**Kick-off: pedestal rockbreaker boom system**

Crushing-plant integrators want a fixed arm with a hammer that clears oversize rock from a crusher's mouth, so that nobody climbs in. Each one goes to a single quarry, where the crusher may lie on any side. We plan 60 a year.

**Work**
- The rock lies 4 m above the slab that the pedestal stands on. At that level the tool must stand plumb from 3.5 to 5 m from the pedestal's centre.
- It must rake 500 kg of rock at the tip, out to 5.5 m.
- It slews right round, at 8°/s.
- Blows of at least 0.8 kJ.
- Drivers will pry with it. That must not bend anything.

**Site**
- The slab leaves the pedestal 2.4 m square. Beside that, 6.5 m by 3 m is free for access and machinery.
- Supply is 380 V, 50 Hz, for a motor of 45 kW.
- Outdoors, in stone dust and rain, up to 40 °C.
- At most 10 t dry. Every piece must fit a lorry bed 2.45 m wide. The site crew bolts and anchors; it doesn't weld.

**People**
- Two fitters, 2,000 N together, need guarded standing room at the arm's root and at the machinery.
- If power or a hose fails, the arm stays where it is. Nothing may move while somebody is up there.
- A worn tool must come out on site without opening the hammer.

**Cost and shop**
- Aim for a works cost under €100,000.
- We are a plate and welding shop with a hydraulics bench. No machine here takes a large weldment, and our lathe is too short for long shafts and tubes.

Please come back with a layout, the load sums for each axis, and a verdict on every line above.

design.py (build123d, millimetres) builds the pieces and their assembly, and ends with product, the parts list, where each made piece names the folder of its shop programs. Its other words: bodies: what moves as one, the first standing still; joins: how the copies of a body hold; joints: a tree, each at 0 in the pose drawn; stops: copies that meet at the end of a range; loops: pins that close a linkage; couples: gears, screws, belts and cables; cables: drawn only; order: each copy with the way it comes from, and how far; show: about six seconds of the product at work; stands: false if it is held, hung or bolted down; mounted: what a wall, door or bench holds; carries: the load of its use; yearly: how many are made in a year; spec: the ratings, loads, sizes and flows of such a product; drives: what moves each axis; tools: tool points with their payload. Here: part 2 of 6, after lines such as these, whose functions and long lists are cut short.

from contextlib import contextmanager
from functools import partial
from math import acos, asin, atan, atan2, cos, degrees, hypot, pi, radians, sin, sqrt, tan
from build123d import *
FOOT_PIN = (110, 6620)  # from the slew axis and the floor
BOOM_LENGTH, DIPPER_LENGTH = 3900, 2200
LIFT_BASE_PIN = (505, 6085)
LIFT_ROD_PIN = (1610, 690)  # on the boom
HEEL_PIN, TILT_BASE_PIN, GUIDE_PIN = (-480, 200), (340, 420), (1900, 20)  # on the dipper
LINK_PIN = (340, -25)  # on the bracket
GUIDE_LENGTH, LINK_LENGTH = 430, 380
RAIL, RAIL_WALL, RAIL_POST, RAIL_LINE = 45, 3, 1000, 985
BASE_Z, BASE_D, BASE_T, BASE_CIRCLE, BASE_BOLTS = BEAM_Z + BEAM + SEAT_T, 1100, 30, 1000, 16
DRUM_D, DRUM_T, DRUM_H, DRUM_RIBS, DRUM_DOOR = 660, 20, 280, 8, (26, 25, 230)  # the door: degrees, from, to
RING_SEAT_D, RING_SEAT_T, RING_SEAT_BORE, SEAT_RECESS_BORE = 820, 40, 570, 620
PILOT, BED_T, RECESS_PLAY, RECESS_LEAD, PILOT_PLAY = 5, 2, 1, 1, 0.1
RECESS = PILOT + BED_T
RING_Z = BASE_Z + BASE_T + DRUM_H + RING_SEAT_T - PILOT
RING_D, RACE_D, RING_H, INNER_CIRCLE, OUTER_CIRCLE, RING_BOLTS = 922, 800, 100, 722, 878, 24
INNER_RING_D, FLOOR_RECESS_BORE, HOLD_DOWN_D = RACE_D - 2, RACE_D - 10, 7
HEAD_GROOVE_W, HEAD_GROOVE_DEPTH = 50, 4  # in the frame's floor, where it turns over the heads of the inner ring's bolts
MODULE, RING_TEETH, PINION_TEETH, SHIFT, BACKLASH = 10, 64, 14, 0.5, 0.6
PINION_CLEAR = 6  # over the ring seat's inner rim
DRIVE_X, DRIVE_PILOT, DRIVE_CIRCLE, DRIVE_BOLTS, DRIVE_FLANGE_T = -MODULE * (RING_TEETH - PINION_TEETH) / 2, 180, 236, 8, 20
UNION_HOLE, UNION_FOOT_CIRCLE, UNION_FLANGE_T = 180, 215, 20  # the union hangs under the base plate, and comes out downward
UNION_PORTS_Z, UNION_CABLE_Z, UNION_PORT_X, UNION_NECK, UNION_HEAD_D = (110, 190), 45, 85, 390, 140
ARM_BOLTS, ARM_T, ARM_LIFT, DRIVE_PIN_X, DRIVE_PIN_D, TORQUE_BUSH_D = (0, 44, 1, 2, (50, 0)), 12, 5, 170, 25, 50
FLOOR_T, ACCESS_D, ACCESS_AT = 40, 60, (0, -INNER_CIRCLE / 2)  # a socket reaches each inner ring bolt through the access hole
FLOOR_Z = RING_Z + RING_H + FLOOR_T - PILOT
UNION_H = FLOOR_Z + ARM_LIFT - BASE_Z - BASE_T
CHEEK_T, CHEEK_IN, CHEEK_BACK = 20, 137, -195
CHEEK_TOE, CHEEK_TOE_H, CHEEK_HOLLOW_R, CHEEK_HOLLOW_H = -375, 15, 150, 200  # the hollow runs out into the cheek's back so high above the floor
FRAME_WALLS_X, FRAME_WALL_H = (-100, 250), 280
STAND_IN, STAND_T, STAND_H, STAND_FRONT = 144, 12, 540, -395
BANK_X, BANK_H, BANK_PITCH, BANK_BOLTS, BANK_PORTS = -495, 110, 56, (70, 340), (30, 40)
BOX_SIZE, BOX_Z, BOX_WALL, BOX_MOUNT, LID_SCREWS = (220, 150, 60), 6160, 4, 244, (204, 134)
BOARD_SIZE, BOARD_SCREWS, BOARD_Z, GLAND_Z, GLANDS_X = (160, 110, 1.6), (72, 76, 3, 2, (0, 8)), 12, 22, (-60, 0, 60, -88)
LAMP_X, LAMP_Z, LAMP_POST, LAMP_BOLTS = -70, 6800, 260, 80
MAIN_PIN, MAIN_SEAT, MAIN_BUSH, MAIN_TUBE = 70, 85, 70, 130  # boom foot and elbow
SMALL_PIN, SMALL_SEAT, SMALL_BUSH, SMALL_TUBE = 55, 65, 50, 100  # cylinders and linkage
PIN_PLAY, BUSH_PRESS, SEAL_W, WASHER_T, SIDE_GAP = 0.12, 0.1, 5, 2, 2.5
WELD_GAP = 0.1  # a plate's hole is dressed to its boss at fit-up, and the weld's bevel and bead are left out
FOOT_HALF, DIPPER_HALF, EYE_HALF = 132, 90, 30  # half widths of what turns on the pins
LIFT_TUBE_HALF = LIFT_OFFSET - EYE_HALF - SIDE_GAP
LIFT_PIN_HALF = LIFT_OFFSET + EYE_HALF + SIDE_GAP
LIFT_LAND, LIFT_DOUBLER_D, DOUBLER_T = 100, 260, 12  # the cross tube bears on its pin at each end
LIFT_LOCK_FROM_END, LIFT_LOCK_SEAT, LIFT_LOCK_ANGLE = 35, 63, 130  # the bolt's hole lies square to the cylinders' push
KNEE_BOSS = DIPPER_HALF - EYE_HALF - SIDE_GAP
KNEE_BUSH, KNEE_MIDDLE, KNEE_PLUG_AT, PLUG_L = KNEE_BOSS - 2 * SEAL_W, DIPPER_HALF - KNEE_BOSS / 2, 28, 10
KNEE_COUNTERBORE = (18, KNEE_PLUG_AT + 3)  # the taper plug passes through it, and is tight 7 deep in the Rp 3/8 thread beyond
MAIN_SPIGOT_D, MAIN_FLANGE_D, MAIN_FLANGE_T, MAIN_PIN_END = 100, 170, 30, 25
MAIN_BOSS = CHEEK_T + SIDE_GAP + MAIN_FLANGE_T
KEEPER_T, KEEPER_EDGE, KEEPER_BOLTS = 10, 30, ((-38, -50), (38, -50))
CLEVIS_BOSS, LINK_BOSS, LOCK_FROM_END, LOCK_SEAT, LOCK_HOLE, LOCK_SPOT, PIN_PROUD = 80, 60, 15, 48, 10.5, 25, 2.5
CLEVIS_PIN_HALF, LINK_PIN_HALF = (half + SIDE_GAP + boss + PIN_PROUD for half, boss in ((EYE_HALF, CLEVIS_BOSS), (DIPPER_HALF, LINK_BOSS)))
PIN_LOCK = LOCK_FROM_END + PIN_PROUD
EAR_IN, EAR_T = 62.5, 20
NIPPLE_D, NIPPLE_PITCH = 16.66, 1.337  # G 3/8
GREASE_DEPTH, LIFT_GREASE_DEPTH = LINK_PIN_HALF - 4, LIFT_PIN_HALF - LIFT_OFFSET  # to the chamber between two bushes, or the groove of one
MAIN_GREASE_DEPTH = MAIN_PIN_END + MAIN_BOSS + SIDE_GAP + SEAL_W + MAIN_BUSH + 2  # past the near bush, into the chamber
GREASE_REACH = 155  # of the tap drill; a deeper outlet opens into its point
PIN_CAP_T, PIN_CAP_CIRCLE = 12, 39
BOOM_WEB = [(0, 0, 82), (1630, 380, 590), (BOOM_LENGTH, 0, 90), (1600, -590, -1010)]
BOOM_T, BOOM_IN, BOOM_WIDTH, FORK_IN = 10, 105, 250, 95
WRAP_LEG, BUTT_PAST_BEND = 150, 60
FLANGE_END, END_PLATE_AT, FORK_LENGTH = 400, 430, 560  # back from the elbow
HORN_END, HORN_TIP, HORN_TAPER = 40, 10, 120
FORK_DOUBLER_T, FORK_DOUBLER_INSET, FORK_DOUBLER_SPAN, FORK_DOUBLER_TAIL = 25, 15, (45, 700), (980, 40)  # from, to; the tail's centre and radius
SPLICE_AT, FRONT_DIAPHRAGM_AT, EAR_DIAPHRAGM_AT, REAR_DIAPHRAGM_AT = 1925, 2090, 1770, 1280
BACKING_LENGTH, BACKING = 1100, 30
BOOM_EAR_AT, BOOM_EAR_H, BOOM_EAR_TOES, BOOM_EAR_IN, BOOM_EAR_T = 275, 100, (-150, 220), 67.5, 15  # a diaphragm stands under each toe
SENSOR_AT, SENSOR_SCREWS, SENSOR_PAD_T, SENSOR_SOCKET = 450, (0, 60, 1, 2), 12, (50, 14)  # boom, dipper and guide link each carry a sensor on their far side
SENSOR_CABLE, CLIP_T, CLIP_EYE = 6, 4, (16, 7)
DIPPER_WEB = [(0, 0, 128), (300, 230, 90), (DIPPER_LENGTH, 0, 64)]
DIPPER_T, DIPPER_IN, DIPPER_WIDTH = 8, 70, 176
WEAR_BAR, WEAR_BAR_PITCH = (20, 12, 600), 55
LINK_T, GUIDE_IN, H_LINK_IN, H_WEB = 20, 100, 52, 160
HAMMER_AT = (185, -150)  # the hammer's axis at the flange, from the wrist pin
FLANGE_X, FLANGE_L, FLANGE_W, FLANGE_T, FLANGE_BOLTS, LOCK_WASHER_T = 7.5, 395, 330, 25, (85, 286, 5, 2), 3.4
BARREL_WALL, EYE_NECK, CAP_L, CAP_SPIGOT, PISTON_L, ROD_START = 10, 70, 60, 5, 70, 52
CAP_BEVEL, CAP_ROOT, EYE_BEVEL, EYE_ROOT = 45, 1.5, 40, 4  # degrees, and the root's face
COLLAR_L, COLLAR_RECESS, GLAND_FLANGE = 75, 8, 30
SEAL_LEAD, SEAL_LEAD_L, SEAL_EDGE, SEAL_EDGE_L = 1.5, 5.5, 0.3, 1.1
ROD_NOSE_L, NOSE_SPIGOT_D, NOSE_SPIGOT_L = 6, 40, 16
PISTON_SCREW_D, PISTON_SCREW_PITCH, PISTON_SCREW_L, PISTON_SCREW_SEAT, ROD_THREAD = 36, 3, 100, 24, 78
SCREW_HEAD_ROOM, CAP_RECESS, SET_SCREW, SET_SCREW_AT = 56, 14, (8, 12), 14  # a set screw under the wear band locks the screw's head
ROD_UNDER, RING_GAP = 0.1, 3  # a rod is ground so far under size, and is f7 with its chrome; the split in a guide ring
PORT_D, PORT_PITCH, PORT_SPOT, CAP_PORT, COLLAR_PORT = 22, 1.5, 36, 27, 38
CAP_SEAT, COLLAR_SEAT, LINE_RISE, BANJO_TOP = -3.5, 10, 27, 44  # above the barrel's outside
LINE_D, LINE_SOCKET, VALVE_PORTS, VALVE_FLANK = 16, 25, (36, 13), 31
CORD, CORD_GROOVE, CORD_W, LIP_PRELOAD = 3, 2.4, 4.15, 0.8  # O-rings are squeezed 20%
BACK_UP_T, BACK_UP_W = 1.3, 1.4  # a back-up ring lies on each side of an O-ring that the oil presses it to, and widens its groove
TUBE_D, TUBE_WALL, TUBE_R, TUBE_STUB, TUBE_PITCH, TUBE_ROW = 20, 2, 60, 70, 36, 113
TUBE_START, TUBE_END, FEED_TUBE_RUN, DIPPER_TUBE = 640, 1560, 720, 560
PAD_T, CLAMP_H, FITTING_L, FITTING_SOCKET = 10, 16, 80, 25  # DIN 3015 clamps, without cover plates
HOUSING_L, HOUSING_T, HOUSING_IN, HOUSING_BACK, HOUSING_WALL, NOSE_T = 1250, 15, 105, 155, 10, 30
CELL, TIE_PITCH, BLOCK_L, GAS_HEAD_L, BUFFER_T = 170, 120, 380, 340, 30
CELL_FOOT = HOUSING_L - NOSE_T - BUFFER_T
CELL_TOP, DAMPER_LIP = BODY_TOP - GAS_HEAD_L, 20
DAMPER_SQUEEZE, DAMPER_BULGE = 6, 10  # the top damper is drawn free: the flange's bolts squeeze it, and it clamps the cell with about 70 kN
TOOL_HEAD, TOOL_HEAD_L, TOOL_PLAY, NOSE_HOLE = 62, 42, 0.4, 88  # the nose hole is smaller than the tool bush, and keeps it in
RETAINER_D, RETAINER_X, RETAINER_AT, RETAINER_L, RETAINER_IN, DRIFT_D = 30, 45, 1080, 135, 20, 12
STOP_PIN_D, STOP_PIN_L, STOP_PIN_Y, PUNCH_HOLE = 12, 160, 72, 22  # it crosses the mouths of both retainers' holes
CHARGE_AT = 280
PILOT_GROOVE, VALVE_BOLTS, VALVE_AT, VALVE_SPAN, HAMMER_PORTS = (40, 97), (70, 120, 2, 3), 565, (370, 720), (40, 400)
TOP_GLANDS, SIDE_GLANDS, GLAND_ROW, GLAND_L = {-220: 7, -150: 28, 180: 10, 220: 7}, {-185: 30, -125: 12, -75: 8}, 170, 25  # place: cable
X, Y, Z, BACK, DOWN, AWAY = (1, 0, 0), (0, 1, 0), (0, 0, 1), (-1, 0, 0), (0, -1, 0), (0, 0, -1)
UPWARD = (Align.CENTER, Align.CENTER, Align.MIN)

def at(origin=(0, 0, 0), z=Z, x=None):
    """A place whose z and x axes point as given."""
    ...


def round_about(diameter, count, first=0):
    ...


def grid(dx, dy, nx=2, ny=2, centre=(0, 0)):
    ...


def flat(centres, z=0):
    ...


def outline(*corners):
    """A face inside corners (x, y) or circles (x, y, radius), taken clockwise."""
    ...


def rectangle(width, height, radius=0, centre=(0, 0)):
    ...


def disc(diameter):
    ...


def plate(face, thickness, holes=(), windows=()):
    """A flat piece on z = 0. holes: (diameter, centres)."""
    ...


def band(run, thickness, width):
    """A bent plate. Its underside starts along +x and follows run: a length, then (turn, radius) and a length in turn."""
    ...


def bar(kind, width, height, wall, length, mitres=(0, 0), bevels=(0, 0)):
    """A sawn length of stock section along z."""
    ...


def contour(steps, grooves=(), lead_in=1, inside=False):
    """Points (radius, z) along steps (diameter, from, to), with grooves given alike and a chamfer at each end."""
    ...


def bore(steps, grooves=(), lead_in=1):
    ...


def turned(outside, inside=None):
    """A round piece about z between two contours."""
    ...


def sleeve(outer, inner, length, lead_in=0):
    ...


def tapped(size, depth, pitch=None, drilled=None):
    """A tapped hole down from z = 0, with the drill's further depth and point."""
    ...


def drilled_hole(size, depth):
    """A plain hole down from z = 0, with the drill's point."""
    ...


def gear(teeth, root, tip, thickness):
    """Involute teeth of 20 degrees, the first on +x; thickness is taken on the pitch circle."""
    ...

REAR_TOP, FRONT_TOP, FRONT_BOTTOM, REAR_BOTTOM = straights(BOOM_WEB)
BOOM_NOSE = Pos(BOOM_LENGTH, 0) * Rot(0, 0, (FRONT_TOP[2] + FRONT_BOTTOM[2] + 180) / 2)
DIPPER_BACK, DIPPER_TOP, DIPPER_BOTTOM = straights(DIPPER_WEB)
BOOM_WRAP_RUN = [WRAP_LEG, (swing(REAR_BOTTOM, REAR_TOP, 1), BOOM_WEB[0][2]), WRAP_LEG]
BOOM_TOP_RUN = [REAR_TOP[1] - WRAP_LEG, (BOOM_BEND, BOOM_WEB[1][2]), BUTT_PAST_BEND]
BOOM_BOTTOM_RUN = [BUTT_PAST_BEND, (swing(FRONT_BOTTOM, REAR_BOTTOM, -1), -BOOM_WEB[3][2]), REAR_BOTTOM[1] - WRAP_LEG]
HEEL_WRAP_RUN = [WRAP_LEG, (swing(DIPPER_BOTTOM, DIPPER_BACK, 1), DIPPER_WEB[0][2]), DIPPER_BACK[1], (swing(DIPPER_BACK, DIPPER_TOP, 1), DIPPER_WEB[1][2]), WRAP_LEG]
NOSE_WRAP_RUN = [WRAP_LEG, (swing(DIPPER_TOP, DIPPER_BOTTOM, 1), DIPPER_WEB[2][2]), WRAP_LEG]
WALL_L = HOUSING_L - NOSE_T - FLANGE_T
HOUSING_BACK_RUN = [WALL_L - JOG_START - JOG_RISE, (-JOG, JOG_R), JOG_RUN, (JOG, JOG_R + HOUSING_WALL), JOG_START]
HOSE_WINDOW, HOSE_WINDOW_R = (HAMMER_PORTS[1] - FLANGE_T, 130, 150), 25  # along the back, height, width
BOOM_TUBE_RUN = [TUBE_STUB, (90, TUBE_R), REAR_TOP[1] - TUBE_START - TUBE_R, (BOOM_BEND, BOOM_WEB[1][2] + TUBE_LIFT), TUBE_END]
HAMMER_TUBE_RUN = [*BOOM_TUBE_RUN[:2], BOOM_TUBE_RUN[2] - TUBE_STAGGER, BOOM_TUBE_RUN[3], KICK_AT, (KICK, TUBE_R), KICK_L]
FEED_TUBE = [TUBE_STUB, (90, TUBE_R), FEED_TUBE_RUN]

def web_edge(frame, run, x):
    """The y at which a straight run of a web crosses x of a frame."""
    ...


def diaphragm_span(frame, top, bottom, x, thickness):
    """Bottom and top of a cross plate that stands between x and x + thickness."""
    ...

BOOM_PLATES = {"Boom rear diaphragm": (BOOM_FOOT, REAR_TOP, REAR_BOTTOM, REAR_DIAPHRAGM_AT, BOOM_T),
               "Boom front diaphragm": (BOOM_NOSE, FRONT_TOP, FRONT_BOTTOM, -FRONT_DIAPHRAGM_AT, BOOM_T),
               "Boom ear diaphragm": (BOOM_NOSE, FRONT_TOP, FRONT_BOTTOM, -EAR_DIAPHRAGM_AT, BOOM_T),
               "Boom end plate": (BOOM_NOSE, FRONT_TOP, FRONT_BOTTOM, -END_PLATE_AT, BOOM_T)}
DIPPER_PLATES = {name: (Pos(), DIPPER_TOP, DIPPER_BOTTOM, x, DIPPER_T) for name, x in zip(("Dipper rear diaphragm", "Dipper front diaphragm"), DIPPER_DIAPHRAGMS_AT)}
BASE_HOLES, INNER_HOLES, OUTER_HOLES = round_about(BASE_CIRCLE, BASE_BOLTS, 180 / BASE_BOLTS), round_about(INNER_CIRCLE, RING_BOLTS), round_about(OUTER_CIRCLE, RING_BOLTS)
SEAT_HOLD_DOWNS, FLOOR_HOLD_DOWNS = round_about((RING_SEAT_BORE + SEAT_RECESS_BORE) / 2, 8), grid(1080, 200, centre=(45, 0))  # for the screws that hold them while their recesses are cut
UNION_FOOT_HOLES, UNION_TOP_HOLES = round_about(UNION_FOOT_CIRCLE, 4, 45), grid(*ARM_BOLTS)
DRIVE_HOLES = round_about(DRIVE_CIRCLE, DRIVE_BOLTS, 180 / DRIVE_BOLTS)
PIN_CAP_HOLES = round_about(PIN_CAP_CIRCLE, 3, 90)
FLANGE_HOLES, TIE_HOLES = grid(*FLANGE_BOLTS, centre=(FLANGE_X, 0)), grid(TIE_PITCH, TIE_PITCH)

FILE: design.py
def make_base_drum():
    with BuildPart() as drum:
        add(sleeve(DRUM_D, DRUM_D - 2 * DRUM_T, DRUM_H))
        with BuildSketch(Plane.XZ.rotated((0, 0, -DRUM_DOOR[0] / 2))):  # for the hoses
            with Locations((DRUM_D / 2, sum(DRUM_DOOR[1:]) / 2)):
                Rectangle(4 * DRUM_T, DRUM_DOOR[2] - DRUM_DOOR[1])
        revolve(axis=Axis.Z, revolution_arc=DRUM_DOOR[0], mode=Mode.SUBTRACT)
    return drum.part


def make_base_rib():
    toe = (BASE_CIRCLE - DRUM_D) / 2 - 10
    return plate(outline((0, 15), (0, DRUM_H - 15), (15, DRUM_H), (60, DRUM_H), (60, 180), (toe, 20), (toe, 0), (15, 0)), 12)


def recess(ring, inside):
    """The room for a ring and its bed, up from its mouth at z = 0."""
    wall = (ring + RECESS_PLAY) / 2
    return turned([(wall + RECESS_LEAD, 0), (wall, RECESS_LEAD), (wall, RECESS)], [(inside / 2, 0), (inside / 2, RECESS)])


def make_ring_seat():
    with BuildPart() as seat:
        add(plate(disc(RING_SEAT_D), RING_SEAT_T, [(20, INNER_HOLES), (HOLD_DOWN_D, SEAT_HOLD_DOWNS), (RING_SEAT_BORE, [(0, 0)])]))
        with Locations(at((0, 0, RING_SEAT_T), AWAY)):
            add(recess(INNER_RING_D, SEAT_RECESS_BORE), mode=Mode.SUBTRACT)
    return seat.part


def make_lower_ring_bed():
    return plate(disc(INNER_RING_D + RECESS_PLAY), BED_T, [(22, INNER_HOLES), (SEAT_RECESS_BORE, [(0, 0)])])


def make_upper_ring_bed():
    return plate(disc(RING_D + RECESS_PLAY), BED_T, [(22, OUTER_HOLES), (FLOOR_RECESS_BORE, [(0, 0)])])


def make_slewing_ring_inner():
    height, pitch_r = RING_H - 20, MODULE * RING_TEETH / 2
    gaps = gear(RING_TEETH, pitch_r - MODULE * (1 - SHIFT), pitch_r + MODULE * (1.25 + SHIFT), MODULE * (pi / 2 + 2 * SHIFT * tan(radians(20))))
    with BuildPart() as ring:
        add(plate(disc(INNER_RING_D), height, [(22, INNER_HOLES)], [gaps]))
        with Locations((0, 0, RING_H / 2)):
            Torus(RACE_D / 2, 20)  # the row of balls
    return ring.part


def make_slewing_ring_outer():
    with BuildPart() as ring:
        with Locations((0, 0, 10)):
            add(plate(disc(RING_D), RING_H - 10, [(22, OUTER_HOLES), (RACE_D + 2, [(0, 0)])]))
        with Locations((0, 0, RING_H / 2)):
            Torus(RACE_D / 2, 20.15, mode=Mode.SUBTRACT)
        with Locations(Rot(0, 0, 180 / RING_BOLTS) * at((RING_D / 2 - 2, 0, RING_H / 2), X)):
            add(sleeve(46, 43, 4), mode=Mode.SUBTRACT)  # the ball filling plug
    return ring.part


def make_slew_drive():
    with BuildPart() as drive:
        add(turned(contour([(DRIVE_PILOT - PILOT_PLAY, -FLOOR_T, 0), (270, 0, DRIVE_FLANGE_T), (170, DRIVE_FLANGE_T, 120), (190, 120, 280), (150, 280, 350), (90, 350, 370)], lead_in=2)))
        with BuildSketch(Plane.XY.offset(370)):  # orbital motor
            RectangleRounded(110, 110, 18)
        extrude(amount=150)
        with Locations((-70, 0, 440)):  # crossover relief block
            Box(40, 100, 70)
        with Locations(*[(x, y, DRIVE_FLANGE_T) for x, y in DRIVE_HOLES]):
            Cylinder(8.75, 2 * DRIVE_FLANGE_T, mode=Mode.SUBTRACT)
        with Locations((0, 0, -FLOOR_T)):
            Cylinder(35.05, 210, align=UPWARD, mode=Mode.SUBTRACT)
        with Locations((0, 0, 40)):
            Cylinder(55, 60.4, mode=Mode.SUBTRACT)
    return drive.part


def make_slew_pinion():
    pitch_r, foot = MODULE * PINION_TEETH / 2, RING_Z + PILOT + PINION_CLEAR - FLOOR_Z
    teeth = gear(PINION_TEETH, pitch_r - MODULE * (1.2 - SHIFT), pitch_r + MODULE * (0.9 + SHIFT), MODULE * (pi / 2 + 2 * SHIFT * tan(radians(20))) - BACKLASH)
    with BuildPart() as pinion:
        with BuildSketch(Plane.XY.offset(foot)):
            add(teeth)
        extrude(amount=70)
        add(turned(contour([(70, foot + 70, 10), (109.8, 10, 70), (70, 70, 175)], lead_in=0)))
    return pinion.part


def make_union_housing():
    """z = 0 is the base plate's top. The slip ring and the slew's encoder lie in the can at its foot."""
    flange = -BASE_T - UNION_FLANGE_T
    with BuildPart() as housing:
        add(turned(contour([(130, flange - 90, flange), (250, flange, -BASE_T), (150, -BASE_T, UNION_NECK)])))
        add(turned(contour([(104.2, 70, 85.2), (90.1, 85.2, UNION_NECK)], lead_in=0)), mode=Mode.SUBTRACT)
        with Locations(*[at((UNION_PORT_X, 0, z), BACK) for z in (UNION_CABLE_Z, *UNION_PORTS_Z)]):
            Cylinder(20, 20, align=UPWARD)
        with Locations(at((UNION_PORT_X, 0, UNION_CABLE_Z), BACK)):  # the cable's way in
            Cylinder(12.5, 40, align=UPWARD, mode=Mode.SUBTRACT)
        with Locations(*flat(UNION_FOOT_HOLES, flange)):
            Cylinder(5.5, UNION_FLANGE_T, align=UPWARD, mode=Mode.SUBTRACT)
    return housing.part


def make_cable_gland():
    with BuildPart() as gland:
        add(turned(contour([(25, -8, 0), (27, 0, GLAND_L)])))
        with BuildSketch():
            RegularPolygon(15, 6, major_radius=False)
        extrude(amount=6)
        Cylinder(6.25, 2 * GLAND_L, mode=Mode.SUBTRACT)
    return gland.part


def make_union_spindle():
    with BuildPart() as spindle:
        add(turned(contour([(104, 70.1, 85), (90, 85, UNION_NECK + 0.2), (UNION_HEAD_D, UNION_NECK + 0.2, UNION_H)], lead_in=0)))
        with Locations((0, 0, UNION_NECK)):  # the socket for the slip ring's outgoing cable
            Cylinder(12, UNION_H, align=UPWARD, mode=Mode.SUBTRACT)
        with Locations(*[(0, y, UNION_H) for y in (-32, 32)]):
            Cylinder(17, 30, align=UPWARD)
        with Locations(*[(x, y, UNION_H) for x, y in UNION_TOP_HOLES]):
            Cylinder(5, 2 * 20, mode=Mode.SUBTRACT)
    return spindle.part


def make_torque_arm():
    """Turns the union's spindle through a rubber bush, which takes up the ring's run-out and tilt."""
    return plate(outline((36, -36), (36, 36), (DRIVE_PIN_X, 0, 38)), ARM_T, [(11, UNION_TOP_HOLES), (TORQUE_BUSH_D, [(DRIVE_PIN_X, 0)])])


def make_torque_bush():
    return turned(contour([(TORQUE_BUSH_D + 1, 0, ARM_T), (TORQUE_BUSH_D + 10, ARM_T, ARM_T + 4)], lead_in=0), bore([(DRIVE_PIN_D - 1, 0, ARM_T + 4)]))


def make_drive_pin():
    return bar("round", DRIVE_PIN_D, DRIVE_PIN_D, 0, 30)


# ---------------------------------------------------------------- Slewing frame
def make_frame_floor():
    shape = outline((-490, -160, 40), (-490, 160, 40), (0, 0, 480), (580, 290, 40), (580, -290, 40), (0, 0, 480))
    drive_holes = [(DRIVE_X + x, y) for x, y in DRIVE_HOLES]
    with BuildPart() as floor:
        add(plate(shape, FLOOR_T, [(20, OUTER_HOLES), (16, drive_holes), (DRIVE_PILOT, [(DRIVE_X, 0)]), (UNION_HEAD_D + 20, [(0, 0)]), (ACCESS_D, [ACCESS_AT]), (HOLD_DOWN_D, FLOOR_HOLD_DOWNS)]))
        add(recess(RING_D, FLOOR_RECESS_BORE), mode=Mode.SUBTRACT)
        add(sleeve(INNER_CIRCLE + HEAD_GROOVE_W, INNER_CIRCLE - HEAD_GROOVE_W, HEAD_GROOVE_DEPTH), mode=Mode.SUBTRACT)
    return floor.part


def make_access_plug():
    return turned(contour([(ACCESS_D + 1, -15, 0), (ACCESS_D + 8, 0, 3)]), [(ACCESS_D / 2 - 2, -15), (ACCESS_D / 2 - 2, 0), (0, 0), (0, 3)])


def make_frame_cheek():
    toe = [(CHEEK_TOE, FLOOR_Z), (CHEEK_TOE, FLOOR_Z + CHEEK_TOE_H), (CHEEK_BACK - CHEEK_HOLLOW_R, FLOOR_Z + CHEEK_HOLLOW_H, -CHEEK_HOLLOW_R)]
    shape = outline(*toe, (CHEEK_BACK + 20, FOOT_PIN[1], 20), (-60, FOOT_PIN[1] + 85, -40), (*FOOT_PIN, 115), (465, 6215, -40), (*LIFT_BASE_PIN, 75), (600, FLOOR_Z))
    return plate(shape, CHEEK_T, [(MAIN_SPIGOT_D + WELD_GAP, [FOOT_PIN]), (SMALL_TUBE + WELD_GAP, [LIFT_BASE_PIN])], [rectangle(185, 105, 30, (120, 6205))])


def make_frame_rib():
    return plate(outline((0, 0), (0, 560), (20, 560), (90, 20), (90, 0)), 12)


def make_frame_wall():
    return plate(rectangle(2 * CHEEK_IN, FRAME_WALL_H), 15, windows=[rectangle(160, 120, 40)])


def make_lift_lug():
    height = LIFT_BASE_PIN[1] - FLOOR_Z
    return plate(outline((-125, -height), (0, 0, 75), (95, -height)), EAR_T, [(SMALL_TUBE + WELD_GAP, [(0, 0)])])


def make_stand_side():
    return plate(outline((-95, 0), (-95, 450), (-125, STAND_H - 30), (-125, STAND_H), (45, STAND_H), (45, 430), (0, 330), (0, 0)), STAND_T)


def make_stand_back():
    return plate(rectangle(2 * STAND_IN, 220), STAND_T, [(6, grid(BOX_MOUNT, 0, 2, 1))])


def make_stand_shelf():
    return plate(rectangle(210, 390, 15), STAND_T, [(10, grid(*BANK_BOLTS))])


def make_valve_bank():
    """Five sections on a common foot; ports on top, solenoids and levers at the rear."""
    sections = [y for _, y in grid(0, BANK_PITCH, 1, 5)]
    with BuildPart() as bank:
        Box(100, 370, 15, align=UPWARD)
        Box(110, 5 * BANK_PITCH, BANK_H - 6, align=UPWARD)
        with Locations(*[(0, y) for y in sections]):
            Box(130, BANK_PITCH - 3, BANK_H, align=UPWARD)
        with Locations(*[(k * BANK_PORTS[0], y, BANK_H) for k in (-1, 1) for y in sections]):
            Cylinder(15, BANK_PORTS[1], align=UPWARD)
        with Locations(*[at((-65, y, z), BACK) for y in sections for z in (30, 80)]):
            Cylinder(19, 75, align=UPWARD)
        with Locations((-152, 0, 55)):  # the solenoids' plug rail
            Box(24, 5 * BANK_PITCH, 70)
        with Locations(*[(-152, y, 90) for y in sections]):
            Cylinder(5, 60, align=UPWARD)
        with Locations(*[at((65, y, 55), X) for y in (sections[0], sections[-1])]):  # pressure and return
            Cylinder(19, 30, align=UPWARD)
        with Locations(*grid(*BANK_BOLTS)):
            Cylinder(5.5, 15, align=UPWARD, mode=Mode.SUBTRACT)
    return bank.part


def make_driver_box():
    length, width, height = BOX_SIZE
    with BuildPart() as box:
        with BuildSketch():
            RectangleRounded(length, width, 8)
        extrude(amount=height)
        add(plate(rectangle(BOX_MOUNT + 20, 40, 6), BOX_WALL))  # its fixing lugs lie outside the sealed room
        with BuildSketch(Plane.XY.offset(BOX_WALL)):
            Rectangle(length - 2 * BOX_WALL, width - 2 * BOX_WALL)
            with Locations(*grid(*LID_SCREWS)):
                Circle(7, mode=Mode.SUBTRACT)
        extrude(amount=height, mode=Mode.SUBTRACT)
        with Locations(*grid(*BOARD_SCREWS)):
            Cylinder(3.5, BOARD_Z, align=UPWARD)
        glands = [at((x, BOX_WALL - width / 2, GLAND_Z), DOWN) for x in GLANDS_X]
        with Locations(*glands):
            Cylinder(13, 26, align=UPWARD)
            Cylinder(6.5, 60, mode=Mode.SUBTRACT)
        for size, centres, top, depth in ((3, grid(*BOARD_SCREWS), BOARD_Z, 8), (4, grid(*LID_SCREWS), height, 14), (6.6, grid(BOX_MOUNT, 0, 2, 1), BOX_WALL, BOX_WALL)):
            with Locations(*[(x, y, top) for x, y in centres]):
                Cylinder(size / 2, 2 * depth, mode=Mode.SUBTRACT)
    return box.part


def make_driver_box_lid():
    return plate(rectangle(*BOX_SIZE[:2], 8), BOX_WALL, [(4.5, grid(*LID_SCREWS))])


def make_driver_board():
    return plate(rectangle(*BOARD_SIZE[:2]), BOARD_SIZE[2], [(3.2, grid(*BOARD_SCREWS))])


def make_lamp_post():
    return bar("box", RAIL, RAIL, RAIL_WALL, LAMP_POST)


def make_lamp_pad():
    return plate(rectangle(110, 60, 8), 8, [(8, grid(LAMP_BOLTS, 0, 2, 1))])


def make_floodlight():
    with BuildPart() as lamp:
        add(plate(rectangle(110, 40), 4, [(9, grid(LAMP_BOLTS, 0, 2, 1))]))
        Box(40, 30, 50, align=UPWARD)
        with BuildSketch(Plane.XZ.offset(14)):
            with Locations((0, 125)):
                RectangleRounded(220, 170, 20)
        extrude(amount=40)
        with Locations(*[(x, 5, 125) for x, _ in grid(18, 0, 7, 1)]):  # cooling fins
            Box(4, 40, 150)
        with Locations((0, -54, 125)):  # the lens lies back in its rim
            Box(190, 8, 140, mode=Mode.SUBTRACT)
    return lamp.part


# ---------------------------------------------------------------- Pivots
def make_main_boss():
    with BuildPart() as boss:
        add(turned(contour([(MAIN_SPIGOT_D, 0, MAIN_BOSS - MAIN_FLANGE_T), (MAIN_FLANGE_D, MAIN_BOSS - MAIN_FLANGE_T, MAIN_BOSS)]), bore([(MAIN_PIN, 0, MAIN_BOSS)])))
        with Locations(*KEEPER_BOLTS):
            Cylinder(6, MAIN_BOSS, align=UPWARD, mode=Mode.SUBTRACT)
    return boss.part


def locking_boss(blank, lock_at, seat=LOCK_SEAT):
    """A pin's boss, with a cross hole and two spot faces for the locking bolt."""
    with BuildPart() as boss:
        add(blank)
        with Locations(at((0, 0, lock_at), X)):
            Cylinder(LOCK_HOLE / 2, 2 * seat, mode=Mode.SUBTRACT)
        with Locations(at((seat, 0, lock_at), X), at((-seat, 0, lock_at), BACK)):
            Cylinder(LOCK_SPOT / 2, 5, align=UPWARD, mode=Mode.SUBTRACT)
    return boss.part


def make_clevis_boss():
    return locking_boss(sleeve(SMALL_TUBE, SMALL_PIN, CLEVIS_BOSS, 1), CLEVIS_BOSS - LOCK_FROM_END)


def make_link_boss():
    return locking_boss(sleeve(SMALL_TUBE, SMALL_PIN, LINK_BOSS, 1), LINK_BOSS - LOCK_FROM_END)


def make_lift_cross_tube():
    length = 2 * LIFT_TUBE_HALF
    blank = turned(contour([(MAIN_TUBE, 0, length)]), bore([(SMALL_PIN, 0, length)], [(SMALL_PIN + 3, LIFT_LAND, length - LIFT_LAND)]))
    return locking_boss(blank, LIFT_LOCK_FROM_END, LIFT_LOCK_SEAT)


def make_lift_doubler():
    return plate(disc(LIFT_DOUBLER_D), DOUBLER_T, [(MAIN_TUBE + WELD_GAP, [(0, 0)])])


def bush_tube(diameter, seat, bush, half):
    """A tube with a seat at each end for a bush and its dust seal, and a grease chamber between."""
    depth = bush + SEAL_W
    return turned(contour([(diameter, 0, 2 * half)]), bore([(seat, 0, depth), (seat - 6, depth, 2 * half - depth), (seat, 2 * half - depth, 2 * half)]))


def make_foot_tube():
    return bush_tube(MAIN_TUBE, MAIN_SEAT, MAIN_BUSH, FOOT_HALF)


def make_elbow_tube():
    return bush_tube(MAIN_TUBE, MAIN_SEAT, MAIN_BUSH, DIPPER_HALF)


def make_link_tube():
    return bush_tube(SMALL_TUBE, SMALL_SEAT, SMALL_BUSH, DIPPER_HALF)


def make_knee_boss():
    return sleeve(SMALL_TUBE, SMALL_SEAT, KNEE_BOSS, 1)


def bush(pin, seat, length):
    """With a grease groove. The bore is turned large by as much as the press closes it."""
    return turned(contour([(seat + BUSH_PRESS, 0, length)]), bore([(pin + BUSH_PRESS, 0, length)], [(pin + 3, length / 2 - 2, length / 2 + 2)]))


def make_main_bush():
    return bush(MAIN_PIN, MAIN_SEAT, MAIN_BUSH)


def make_small_bush():
    return bush(SMALL_PIN, SMALL_SEAT, SMALL_BUSH)


def make_knee_bush():
    return bush(SMALL_PIN, SMALL_SEAT, KNEE_BUSH)


def dust_seal(pin, seat):
    lip = pin / 2 - 1.3 * LIP_PRELOAD
    return turned([(seat / 2 + 0.1, 0), (seat / 2 + 0.1, SEAL_W - 0.5)], [(seat / 2 - 2, 0), (lip, SEAL_W - 1.5), (pin / 2, SEAL_W - 0.5)])


def make_main_dust_seal():
    return dust_seal(MAIN_PIN, MAIN_SEAT)


def make_small_dust_seal():
    return dust_seal(SMALL_PIN, SMALL_SEAT)


def make_main_thrust_washer():
    return plate(disc(MAIN_TUBE - 10), WASHER_T, [(MAIN_PIN + 1, [(0, 0)])])


def make_small_thrust_washer():
    return plate(disc(SMALL_TUBE - 5), WASHER_T, [(SMALL_PIN + 1, [(0, 0)])])


def pin(diameter, length, greased, grease_at=GREASE_DEPTH, lock_at=None):
    """A pin up from z = 0, with a grease way from each end in greased (0 or 1), and a hole for the locking bolt."""
    with BuildPart() as piece:
        add(turned(contour([(diameter - PIN_PLAY, 0, length)], lead_in=2)))
        for end in greased:
            face = at((0, 0, end * length), Z if end else AWAY)
            with Locations(face):
                add(tapped(NIPPLE_D, 12, NIPPLE_PITCH, min(grease_at + 4, GREASE_REACH)), mode=Mode.SUBTRACT)
            with Locations(face * at((diameter / 2 + 0.5, 0, -grease_at), X)):
                add(drilled_hole(6, diameter / 2 - 2), mode=Mode.SUBTRACT)
        if lock_at:
            with Locations(at((0, 0, lock_at), X)):
                Cylinder(LOCK_HOLE / 2, diameter, mode=Mode.SUBTRACT)
    return piece.part


def main_pin_length(half):
    return 2 * (half + SIDE_GAP + MAIN_BOSS) + MAIN_PIN_END


def main_pin(half):
    length = main_pin_length(half)
    with BuildPart() as piece:
        add(pin(MAIN_PIN, length, [1], MAIN_GREASE_DEPTH))
        with Locations((0, 0.2 - KEEPER_EDGE, length - MAIN_PIN_END - 0.2)):  # the keeper's slot
            Box(MAIN_PIN, 10, KEEPER_T + 0.5, align=(Align.CENTER, Align.MAX, Align.MIN), mode=Mode.SUBTRACT)
    return piece.part


def make_foot_pin():
    return main_pin(FOOT_HALF)


def make_elbow_pin():
    return main_pin(DIPPER_HALF)


def make_clevis_pin():
    return pin(SMALL_PIN, 2 * CLEVIS_PIN_HALF, [1], CLEVIS_PIN_HALF, PIN_LOCK)


def make_link_pin():
    return pin(SMALL_PIN, 2 * LINK_PIN_HALF, [1], lock_at=PIN_LOCK)

GUIDE_PIN_HOLES = [Pos(x, y, 2 * LINK_PIN_HALF) for x, y in PIN_CAP_HOLES]


def make_guide_pin():
    """Its locking bolt holds the far guide link, a cap the near one."""
    with BuildPart() as piece:
        add(make_link_pin())
        with Locations(*GUIDE_PIN_HOLES):
            add(tapped(8, 16), mode=Mode.SUBTRACT)
    return piece.part


KNEE_OUTLETS = [LINK_PIN_HALF + side * KNEE_MIDDLE for side in (-1, 1)]


def make_knee_pin():
    """A guide pin whose grease way runs right through, to an outlet in each of its three bushes. A plug shuts the way short of the locking bolt."""
    with BuildPart() as piece:
        add(make_guide_pin())
        with Locations(at(z=AWAY)):
            add(drilled_hole(*KNEE_COUNTERBORE), mode=Mode.SUBTRACT)
            add(tapped(NIPPLE_D, KNEE_COUNTERBORE[1] + PLUG_L, NIPPLE_PITCH, LINK_PIN_HALF), mode=Mode.SUBTRACT)
        with Locations(*[at((0, 0, z), X) for z in KNEE_OUTLETS]):
            Cylinder(3, SMALL_PIN, align=UPWARD, mode=Mode.SUBTRACT)
    return piece.part


def make_grease_plug():
    return socket_plug(NIPPLE_D, PLUG_L, 8, 5)


LIFT_PIN_LOCK = LIFT_PIN_HALF - LIFT_TUBE_HALF + LIFT_LOCK_FROM_END
LIFT_PIN_HOLES = [end * Pos(x, y) for end in (at(z=AWAY), Pos(0, 0, 2 * LIFT_PIN_HALF)) for x, y in PIN_CAP_HOLES]


def make_lift_pin():
    with BuildPart() as piece:
        add(pin(SMALL_PIN, 2 * LIFT_PIN_HALF, [0, 1], LIFT_GREASE_DEPTH, LIFT_PIN_LOCK))
        with Locations(*LIFT_PIN_HOLES):
            add(tapped(8, 16), mode=Mode.SUBTRACT)
    return piece.part


def make_pin_cap():
    return plate(disc(SMALL_TUBE - 5), PIN_CAP_T, [(9, PIN_CAP_HOLES), (24, [(0, 0)])])


def make_keeper():
    return plate(rectangle(110, 38, 6, (0, -KEEPER_EDGE - 19)), KEEPER_T, [(13, KEEPER_BOLTS)])


def make_grease_nipple():
    with BuildPart() as nipple:
        add(turned([(NIPPLE_D / 2, -8), (NIPPLE_D / 2, 0), (4, 6), (2.4, 12), (3.25, 15), (2, 18)]))
        with BuildSketch():
            RegularPolygon(8.5, 6, major_radius=False)
        extrude(amount=6)
    return nipple.part


# ---------------------------------------------------------------- Boom
def boom_web(start, end):
    """The part of the web's outline between two cuts square to the front limb, back from the elbow."""
    with BuildSketch() as face:
        add(outline(*BOOM_WEB))
        with Locations(BOOM_NOSE * Pos(-(start + end) / 2, 0)):
            Rectangle(start - end, BOOM_LENGTH, mode=Mode.INTERSECT)
    return face.sketch


def make_boom_rear_side():
    return plate(boom_web(2 * BOOM_LENGTH, SPLICE_AT), BOOM_T, [(MAIN_TUBE + WELD_GAP, [(0, 0), LIFT_ROD_PIN])])


def make_boom_front_side():
    return plate(boom_web(SPLICE_AT, FORK_LENGTH), BOOM_T)


def make_boom_fork():
    return plate(boom_web(FORK_LENGTH, -FORK_LENGTH), CHEEK_T, [(MAIN_SPIGOT_D + WELD_GAP, [(BOOM_LENGTH, 0)])])


def make_fork_doubler():
    """In the frame of the boom's nose; its front is welded round the boss."""
    front, shoulder = ((-back, web_edge(BOOM_NOSE, FRONT_TOP, -back) - FORK_DOUBLER_INSET) for back in FORK_DOUBLER_SPAN)
    shape = outline((-FORK_DOUBLER_TAIL[0], 0, FORK_DOUBLER_TAIL[1]), shoulder, front, (front[0], -front[1]), (shoulder[0], -shoulder[1]))
    return plate(shape, FORK_DOUBLER_T, windows=[disc(MAIN_FLANGE_D + WELD_GAP)])


def make_splice_strip():
    return bar("rect", 50, 6, 0, 400)


def make_backing_angle():
    return bar("angle", BACKING, BACKING, 4, BACKING_LENGTH)


def make_boom_foot_wrap():
    return band(BOOM_WRAP_RUN, BOOM_T, BOOM_WIDTH)


def make_boom_rear_top():
    return band(BOOM_TOP_RUN, BOOM_T, BOOM_WIDTH)


def make_boom_rear_bottom():
    return band(BOOM_BOTTOM_RUN, BOOM_T, BOOM_WIDTH)


def front_flange(run):
    """x runs back from the elbow."""
    half, butt = BOOM_WIDTH / 2, run[1] - BUTT_PAST_BEND
    edge = [(HORN_END, FORK_IN + HORN_TIP), (HORN_END + HORN_TAPER, half), (butt, half)]
    notch = outline((0, -FORK_IN), (0, FORK_IN), (FLANGE_END - FORK_IN, 0, FORK_IN))
    return plate(outline(*edge, *[(x, -y) for x, y in reversed(edge)]), BOOM_T, windows=[notch])


def make_boom_front_top():
    return front_flange(FRONT_TOP)


def make_boom_front_bottom():
    return front_flange(FRONT_BOTTOM)


def diaphragm(station, half, vented=True):
    low, high = diaphragm_span(*station)
    return plate(rectangle(2 * half, high - low, 0, (0, (low + high) / 2)), station[-1], [(half * 0.8, [(0, (low + high) / 2)])] * vented)


def make_boom_rear_diaphragm():
    return diaphragm(BOOM_PLATES["Boom rear diaphragm"], BOOM_IN)


def make_boom_front_diaphragm():
    return diaphragm(BOOM_PLATES["Boom front diaphragm"], BOOM_IN)


def make_boom_ear_diaphragm():
    return diaphragm(BOOM_PLATES["Boom ear diaphragm"], BOOM_IN)


def make_boom_end_plate():
    return diaphragm(BOOM_PLATES["Boom end plate"], FORK_IN, vented=False)


def make_boom_ear():
    rear, front = BOOM_EAR_TOES
    return plate(outline((rear, 0), (rear, 15), (0, BOOM_EAR_H, 76), (front, 15), (front, 0)), BOOM_EAR_T, [(SMALL_TUBE + WELD_GAP, [(0, BOOM_EAR_H)])])


def make_ear_doubler():
    """Spans the top flange from web to web."""
    rear, front = BOOM_EAR_TOES
    return plate(rectangle(front - rear + 80, 2 * (BOOM_IN + BOOM_T), 30, ((rear + front) / 2, 0)), DOUBLER_T)


def make_sensor_pad():
    return plate(rectangle(40, 80, 8), SENSOR_PAD_T, [(6, grid(*SENSOR_SCREWS))])


def make_inclinometer():
    with BuildPart() as sensor:
        add(plate(rectangle(40, 76, 8), 4, [(6.6, grid(*SENSOR_SCREWS))]))
        add(plate(rectangle(40, 44, 6), 24))
        with Locations(at((0, 0, SENSOR_SOCKET[1]), X)):  # M12 plugs, in and onward; the last sensor's onward plug ends the bus
            Cylinder(7.5, 2 * SENSOR_SOCKET[0])
    return sensor.part


def make_cable_clip():
    with BuildPart() as clip:
        add(plate(rectangle(20, CLIP_EYE[0] + 10, 0, (0, CLIP_EYE[0] / 2 - 5)), CLIP_T, [(8.6, [(0, 0)])]))
        with Locations(at((0, *CLIP_EYE), X)):
            Cylinder(CLIP_EYE[1] - 1, 20)
            Cylinder(SENSOR_CABLE / 2 + 0.25, 20, mode=Mode.SUBTRACT)
    return clip.part


# ---------------------------------------------------------------- Dipper
def make_dipper_side():
    return plate(outline(*DIPPER_WEB), BOOM_T, [(MAIN_TUBE + WELD_GAP, [(0, 0)]), (SMALL_TUBE + WELD_GAP, [GUIDE_PIN, (DIPPER_LENGTH, 0)])])


def make_dipper_heel_wrap():
    return band(HEEL_WRAP_RUN, DIPPER_T, DIPPER_WIDTH)


def make_dipper_nose_wrap():
    return band(NOSE_WRAP_RUN, DIPPER_T, DIPPER_WIDTH)


def make_dipper_top():
    return band([DIPPER_TOP[1] - 2 * WRAP_LEG], DIPPER_T, DIPPER_WIDTH)


def make_dipper_bottom():
    return band([DIPPER_BOTTOM[1] - 2 * WRAP_LEG], DIPPER_T, DIPPER_WIDTH)


def make_dipper_rear_diaphragm():
    return diaphragm(DIPPER_PLATES["Dipper rear diaphragm"], DIPPER_IN)


def make_dipper_front_diaphragm():
    return diaphragm(DIPPER_PLATES["Dipper front diaphragm"], DIPPER_IN)


def make_heel_plate():
    shape = outline((-100, -20), (*HEEL_PIN, 90), (-150, 290, 150), (100, 820, -390), (*TILT_BASE_PIN, 70), (500, 400, -60), (720, 295), (720, 200))
    box = outline(*[(x, y, r + DIPPER_T) for x, y, r in DIPPER_WEB])
    return plate(shape, EAR_T, [(SMALL_TUBE + WELD_GAP, [HEEL_PIN, TILT_BASE_PIN])], [box])


def make_wear_bar():
    return bar("rect", *WEAR_BAR[:2], 0, WEAR_BAR[2])


# ---------------------------------------------------------------- Linkage and bracket
def link_plate(length, waist):
    with BuildSketch() as face:
        with Locations((0, 0), (length, 0)):
            Circle(SMALL_TUBE / 2 + 15)
        Rectangle(length, waist, align=(Align.MIN, Align.CENTER))
        fillet(face.vertices().filter_by(lambda v: 0 < v.X < length and abs(abs(v.Y) - waist / 2) < 0.01), 60)
    return plate(face.sketch, LINK_T, [(SMALL_TUBE + WELD_GAP, [(0, 0), (length, 0)])])


def make_guide_link():
    return link_plate(GUIDE_LENGTH, 50)


def make_h_link_side():
    return link_plate(LINK_LENGTH, 70)


def make_h_link_web():
    return plate(rectangle(H_WEB, 2 * H_LINK_IN), LINK_T)


def make_bracket_cheek():
    foot, middle = HAMMER_AT[1] + FLANGE_T, HAMMER_AT[0] + FLANGE_X
    shape = outline((middle - FLANGE_L / 2, foot), (0, 0, 70), (190, 330, -300), (*LINK_PIN, 68), (middle + FLANGE_L / 2, foot))
    return plate(shape, LINK_T, [(SMALL_TUBE + WELD_GAP, [(0, 0), LINK_PIN])])


def make_bracket_plate():
    return plate(rectangle(FLANGE_L, FLANGE_W, 12, (FLANGE_X, 0)), FLANGE_T, [(20, FLANGE_HOLES)])


# ---------------------------------------------------------------- Cylinders
EYE_BORE = bore([(SMALL_SEAT, 0, 2 * EYE_HALF)])
EYE_BEVELS = [at((EYE_NECK, 0, EYE_HALF + side * EYE_ROOT / 2), (cos(radians(EYE_BEVEL)), 0, side * sin(radians(EYE_BEVEL)))) for side in (1, -1)]  # at the root, z out of the face


def make_cylinder_eye():
    shape = outline((EYE_NECK, 35), (EYE_NECK, -35), (0, 0, SMALL_TUBE / 2))
    with BuildPart() as eye:
        add(plate(shape, 2 * EYE_HALF))
        add(turned(EYE_BORE), mode=Mode.SUBTRACT)
        for bevel in EYE_BEVELS:
            split(bisect_by=Plane(bevel), keep=Keep.BOTTOM)
    return eye.part


def gland_holes(ram):
    return round_about(ram.gland_circle, ram.screws, 180 / ram.screws)


def make_cylinder_cap(ram):
    length, bevel = CAP_L + CAP_SPIGOT, (BARREL_WALL - CAP_ROOT) * tan(radians(CAP_BEVEL))
    outside = contour([(ram.barrel, 0, CAP_L - bevel), (ram.bore - 0.2, CAP_L, length)])
    outside.insert(3, (ram.bore / 2 + CAP_ROOT, CAP_L))
    inside = bore([(30, 12, length - CAP_RECESS), (SCREW_HEAD_ROOM + 4, length - CAP_RECESS, length)], lead_in=0)  # the recess takes the head of the piston's screw
    with BuildPart() as cap:
        add(turned(outside, [(0, 0), (0, 12), *inside]))
        with Locations(at((ram.cap_seat, 0, CAP_PORT), X)):
            Cylinder(PORT_SPOT / 2, 10, align=UPWARD, mode=Mode.SUBTRACT)
            add(tapped(PORT_D, 18, PORT_PITCH, ram.cap_seat - 6), mode=Mode.SUBTRACT)
    return cap.part


def make_barrel(ram):
    length = ram.barrel_l
    return turned(contour([(ram.barrel, 0, length)], lead_in=0), [(ram.bore / 2, 0), (ram.bore / 2, length - SEAL_EDGE_L), (ram.bore / 2 + SEAL_EDGE, length)])


def make_head_collar(ram):
    throat = COLLAR_RECESS + 3
    with BuildPart() as collar:
        add(turned(contour([(ram.head_d, 0, COLLAR_L)]), bore([(ram.barrel + 0.3, 0, COLLAR_RECESS), (ram.bore + 0.2, COLLAR_RECESS, throat), (ram.collar_bore, throat + SEAL_LEAD_L, COLLAR_L)])))
        with Locations(at((ram.collar_seat, 0, COLLAR_PORT), X)):
            Cylinder(PORT_SPOT / 2, 10, align=UPWARD, mode=Mode.SUBTRACT)
            Cylinder(PORT_D / 2, 50, mode=Mode.SUBTRACT)
        with Locations(*[(x, y, COLLAR_L) for x, y in gland_holes(ram)]):
            add(tapped(10, 23), mode=Mode.SUBTRACT)
    return collar.part


def make_gland(ram):
    length = COLLAR_L + GLAND_FLANGE
    outside = contour([(ram.nose, 0, 50), (ram.collar_bore - 0.12, 50, COLLAR_L), (ram.head_d, COLLAR_L, length)], [ram.gland_groove])
    steps = [(ram.rod + 0.5, 0, ram.wiper_groove[1]), ram.wiper_groove, (ram.wiper_mouth, ram.wiper_groove[2], length)]
    with BuildPart() as gland:
        add(turned(outside, bore(steps, [ram.guide_groove, ram.rod_seal_groove], lead_in=0.5)))
        with Locations(*[(x, y, COLLAR_L) for x, y in gland_holes(ram)]):
            Cylinder(5.5, GLAND_FLANGE, align=UPWARD, mode=Mode.SUBTRACT)
    return gland.part


def set_screw_hole(ram):
    """Its mouth in the wear band's groove, opposite the band's gap, and the wall that it passes."""
    return at((-ram.band_groove[0] / 2, 0, SET_SCREW_AT), BACK), (ram.band_groove[0] - SCREW_HEAD_ROOM) / 2


def make_piston(ram):
    """An O-ring on the rod keeps oil from passing the screw."""
    steps = [(ram.bore - 0.5, 0, PISTON_L), *[(ram.nose, PISTON_L, ram.piston_l)] * bool(ram.stop)]
    floor = ROD_START - ROD_NOSE_L
    inside = [(SCREW_HEAD_ROOM, 0, PISTON_SCREW_SEAT), (PISTON_SCREW_D + 3, PISTON_SCREW_SEAT, floor), (ram.rod + 0.1, floor, ram.piston_l)]
    mouth, wall = set_screw_hole(ram)
    with BuildPart() as piston:
        add(turned(contour(steps, [ram.band_groove, ram.seal_groove]), bore(inside, [ram.rod_groove])))
        with Locations(mouth):
            Cylinder(SET_SCREW[0] / 2, 2 * wall + 4, mode=Mode.SUBTRACT)
    return piston.part


def make_piston_set_screw():
    return socket_plug(*SET_SCREW, 4, 4)


def make_rod(ram):
    radius = (ram.rod - ROD_UNDER) / 2
    with BuildPart() as rod:
        add(turned([(radius - SEAL_EDGE, 0), (radius, SEAL_EDGE_L), (radius, ram.rod_l)]))
        with Locations(at(z=AWAY)):
            add(drilled_hole(NOSE_SPIGOT_D, NOSE_SPIGOT_L + 1), mode=Mode.SUBTRACT)
            add(tapped(PISTON_SCREW_D, ROD_THREAD, PISTON_SCREW_PITCH), mode=Mode.SUBTRACT)
    return rod.part


def make_rod_nose(ram):
    """Its spigot centres it in the rod's end, and the piston's screw clamps it there."""
    radius, spigot, length = (ram.rod - SEAL_EDGE) / 2, NOSE_SPIGOT_D / 2 - 0.04, ROD_NOSE_L + NOSE_SPIGOT_L
    outside = [(radius - SEAL_LEAD, 0), (radius, SEAL_LEAD_L), (radius, ROD_NOSE_L), (spigot, ROD_NOSE_L), (spigot, length - 0.5), (spigot - 0.5, length)]
    return turned(outside, bore([(PISTON_SCREW_D + 0.5, 0, length)], lead_in=0))


def u_cup(groove, runs_on, lips_up=True):
    """A rod seal in its groove, with its lip drawn free."""
    diameter, start, end = groove
    back, rod, length = diameter / 2, runs_on / 2, end - start - 0.6
    section = [(rod + 0.3, 0), (back, 0), (back, length), (back - 1.2, length), ((back + rod) / 2, length / 2), (rod + 0.8, length), (rod - LIP_PRELOAD, length - 1), (rod + 0.3, length / 2)]
    section = [(r, z if lips_up else length - z) for r, z in section]
    return turned(section[:3], section[:2:-1])


def ring_in(groove, runs_on):
    """A split guide ring that lies in its groove and bears on a diameter."""
    diameter, start, end = groove
    with BuildPart() as ring:
        add(sleeve(max(diameter, runs_on), min(diameter, runs_on), end - start - 0.6))
        Box(diameter, RING_GAP, end - start, align=(Align.MIN, Align.CENTER, Align.MIN), mode=Mode.SUBTRACT)
    return ring.part


def make_wiper(ram):
    """Its heel fills the groove, and its scraping lip, drawn free, stands out through the gland's mouth."""
    diameter, start, end = ram.wiper_groove
    rod, heel = ram.rod / 2, end - start - 0.4
    return turned([(diameter / 2, 0), (diameter / 2, heel), (ram.wiper_mouth / 2 - 0.2, heel), (rod + 0.4, heel + 3.2)], [(rod + 0.6, 0), (rod + 0.6, heel - 0.5), (rod - LIP_PRELOAD, heel + 2.8)])


def make_rod_seal(ram):
    return u_cup(ram.rod_seal_groove, ram.rod, lips_up=False)


def make_guide_ring(ram):
    return ring_in(ram.guide_groove, ram.rod)


def make_piston_seal(ram):
    diameter, start, end = ram.seal_groove
    length, flank, crest = end - start - 0.6, ram.bore / 2 - 2.5, ram.bore / 2 + LIP_PRELOAD
    return turned([(flank, 0), (crest, length / 2 - 1), (crest, length / 2 + 1), (flank, length)], [(diameter / 2, 0), (diameter / 2, length)])


def make_wear_band(ram):
    return ring_in(ram.band_groove, ram.bore - 0.1)


def make_o_ring(inside):
    with BuildPart() as ring:
        Torus((inside + CORD) / 2, CORD / 2)
    return ring.part


def make_gland_back_up_ring(ram):
    return sleeve(ram.collar_bore, ram.gland_groove[0], BACK_UP_T)


def make_piston_back_up_ring(ram):
    return sleeve(ram.rod_groove[0], ram.rod - ROD_UNDER, BACK_UP_T)


def make_holding_valve():
    """On the cap's port, under a banjo bolt; the line to the head leaves toward +x."""
    height = BANJO_TOP - CAP_SEAT
    with BuildPart() as valve:
        Cylinder(17, 6, align=UPWARD)
        with Locations((14, 0, 6)):
            Box(72, 50, height - 6, align=UPWARD)
        with Locations(*[(VALVE_PORTS[0], k * VALVE_PORTS[1], height) for k in (-1, 1)]):  # hose ports
            Cylinder(11, 16, align=UPWARD)
        with Locations(*[at((x, 0, LINE_RISE - CAP_SEAT), Y) for x in (0, VALVE_PORTS[0])]):  # side ports, plugged where not used
            Cylinder(11, 2 * VALVE_FLANK)
        Cylinder(PORT_D / 2 + 0.25, height, align=UPWARD, mode=Mode.SUBTRACT)
        with Locations(at((LINE_SOCKET, 0, LINE_RISE - CAP_SEAT), X)):
            Cylinder(LINE_D / 2, 40, align=UPWARD, mode=Mode.SUBTRACT)
    return valve.part


def make_banjo():
    height = BANJO_TOP - COLLAR_SEAT
    with BuildPart() as banjo:
        Cylinder(17, height, align=UPWARD)
        with Locations(at((0, 0, LINE_RISE - COLLAR_SEAT), BACK)):
            Cylinder(13, 50, align=UPWARD)
        Cylinder(PORT_D / 2 + 0.25, height, align=UPWARD, mode=Mode.SUBTRACT)
        with Locations(at((-LINE_SOCKET, 0, LINE_RISE - COLLAR_SEAT), BACK)):
            Cylinder(LINE_D / 2, 40, align=UPWARD, mode=Mode.SUBTRACT)
        with Locations(at((0, 0, LINE_RISE - COLLAR_SEAT), BACK)):
            Cylinder(6, 40, align=UPWARD, mode=Mode.SUBTRACT)
    return banjo.part


def banjo_bolt(length):
    with BuildPart() as bolt:
        with BuildSketch():
            RegularPolygon(13.5, 6, major_radius=False)
        extrude(amount=8)
        with Locations(at(z=AWAY)):
            add(sleeve(PORT_D, 13, length))
    return bolt.part


def make_cap_banjo_bolt():
    return banjo_bolt(62)


def make_head_banjo_bolt():
    return banjo_bolt(48)


def make_line(ram):
    return bar("tube", LINE_D, LINE_D, 2, ram.head + COLLAR_PORT - EYE_NECK - CAP_PORT - 2 * LINE_SOCKET)


# ---------------------------------------------------------------- Oil tubes
def bent_tube(run):
    with BuildPart() as tube:
        with BuildLine():
            edge = Line((0, 0), (run[0], 0))
            for (turn, radius), length in zip(run[1::2], run[2::2]):
                edge = JernArc(edge @ 1, edge % 1, radius, turn)
                edge = Line(edge @ 1, edge @ 1 + (edge % 1) * length)
        with BuildSketch(Plane.YZ):
            Circle(TUBE_D / 2)
            Circle(TUBE_D / 2 - TUBE_WALL, mode=Mode.SUBTRACT)
        sweep()
    return tube.part


def make_boom_tube():
    return bent_tube(BOOM_TUBE_RUN)


def make_hammer_tube():
    return bent_tube(HAMMER_TUBE_RUN)


def make_feed_tube():
    return bent_tube(FEED_TUBE)


def make_dipper_tube():
    return bar("tube", TUBE_D, TUBE_D, TUBE_WALL, DIPPER_TUBE)


def make_clamp_pad():
    return plate(rectangle(30, BOOM_WIDTH - 2 * TUBE_ROW, 3), PAD_T, [(8, [(0, 0)])])


def clamp_half(seats):
    """Half a clamp with one bolt; its tubes run along x in the plane z = 0."""
    low, high = min(*seats, 0) - 15.5, max(*seats, 0) + 15.5
    with BuildPart() as half:
        add(plate(rectangle(30, high - low, 4, (0, (low + high) / 2)), CLAMP_H, [(8.6, [(0, 0)])]))
        with Locations(*[at((0, y, 0), X) for y in seats]):
            Cylinder(TUBE_D / 2, 30, mode=Mode.SUBTRACT)
    return half.part


def make_twin_clamp_half():
    return clamp_half((-TUBE_PITCH / 2, TUBE_PITCH / 2))


def make_single_clamp_half():
    return clamp_half((TUBE_PITCH / 2,))


def make_hose_fitting():
    """A cutting ring nut, 20S of ISO 8434-1, on the tube's end at z = 0, and the hose's ferrule."""
    with BuildPart() as fitting:
        add(turned(contour([(27, -FITTING_SOCKET, 10), (32, 10, FITTING_L - FITTING_SOCKET)]), bore([(TUBE_D, -FITTING_SOCKET, 0), (16, 0, FITTING_L - FITTING_SOCKET)], lead_in=0)))
        with BuildSketch(Plane.XY.offset(2 - FITTING_SOCKET)):
            RegularPolygon(18, 6, major_radius=False)
            Circle(TUBE_D / 2, mode=Mode.SUBTRACT)
        extrude(amount=22)
    return fitting.part


# ---------------------------------------------------------------- Hammer housing
def make_housing_flange():
    opening = rectangle(HOUSING_BACK + HOUSING_IN, 2 * HOUSING_IN, 0, ((HOUSING_IN - HOUSING_BACK) / 2, 0))
    return plate(rectangle(FLANGE_L, FLANGE_W, 12, (FLANGE_X, 0)), FLANGE_T, [(22, FLANGE_HOLES)], [opening])


def retainer_holes(y):
    """For the retaining pins, their drift and the tool's grease nipple."""
    return [(36, [(-RETAINER_X, y), (RETAINER_X, y)]), (30, [(0, y)])]


def make_housing_side():
    foot = NOSE_T - HOUSING_L
    shape = outline((-180, -FLANGE_T), (195, -FLANGE_T), (195, -70), (228, -285, -100), (128, foot), (-130, foot), (-190, -835, -60), (-120, -715, 60))
    holes = [(40, [(-110, -215)]), (20, grid(180, 0, 2, 1, (0, -1055))), *retainer_holes(-RETAINER_AT)]
    return plate(shape, HOUSING_T, holes, [rectangle(30, 80, 14, (-115, y)) for y in (-415, -560)])


def make_housing_front():
    middle = FLANGE_T + WALL_L / 2
    holes = [(ACCESS_D, [(middle - CHARGE_AT, 0)]), (PUNCH_HOLE, [(middle - RETAINER_AT, STOP_PIN_Y)])]  # to the charging valve and the stop pin
    return plate(rectangle(WALL_L, 2 * HOUSING_IN), HOUSING_WALL, holes)


def make_housing_back():
    with BuildPart() as back:
        add(band(HOUSING_BACK_RUN, HOUSING_WALL, 2 * HOUSING_IN))
        with BuildSketch(Plane.XZ):
            with Locations((HOSE_WINDOW[0], 0)):
                RectangleRounded(*HOSE_WINDOW[1:], HOSE_WINDOW_R)
        extrude(amount=2 * HOUSING_WALL, both=True, mode=Mode.SUBTRACT)
        with Locations(at((RETAINER_AT - FLANGE_T, 0, -STOP_PIN_Y), DOWN)):
            Cylinder(PUNCH_HOLE / 2, HOUSING_BACK, align=UPWARD, mode=Mode.SUBTRACT)
    return back.part


def make_housing_rib():
    return plate(outline((0, 0), (40, 0), (40, -15), (12, -110), (0, -110)), HOUSING_WALL)


def make_nose_plate():
    return plate(rectangle(310, 280, 25), NOSE_T, [(NOSE_HOLE, [(0, 0)])])


def make_nose_guard():
    return plate(outline((-150, 0), (-150, 25), (-115, 85), (-70, 85), (-50, 55), (50, 55), (70, 85), (115, 85), (150, 25), (150, 0)), 12)


def make_bottom_damper():
    return plate(rectangle(2 * HOUSING_IN, 2 * HOUSING_IN, 10), BUFFER_T, [(NOSE_HOLE, [(0, 0)])])


def make_top_damper():
    """Its foot fills the housing and centres the cell; above that it has room to bulge."""
    length, width, centre = HOUSING_BACK + HOUSING_IN, 2 * HOUSING_IN, ((HOUSING_IN - HOUSING_BACK) / 2, 0)
    with BuildPart() as damper:
        add(plate(rectangle(length, width, 10, centre), 2 * DAMPER_LIP, [(46, TIE_HOLES)]))
        add(plate(rectangle(length - 2 * DAMPER_BULGE, width - 2 * DAMPER_BULGE, 10, centre), DAMPER_LIP + CELL_TOP + DAMPER_SQUEEZE, [(46, TIE_HOLES)]))
        Box(CELL, CELL, DAMPER_LIP, align=UPWARD, mode=Mode.SUBTRACT)
    return damper.part


LONG_PAD, SHORT_PAD = CELL_FOOT - CELL_TOP - DAMPER_LIP, CELL_FOOT - VALVE_SPAN[1]
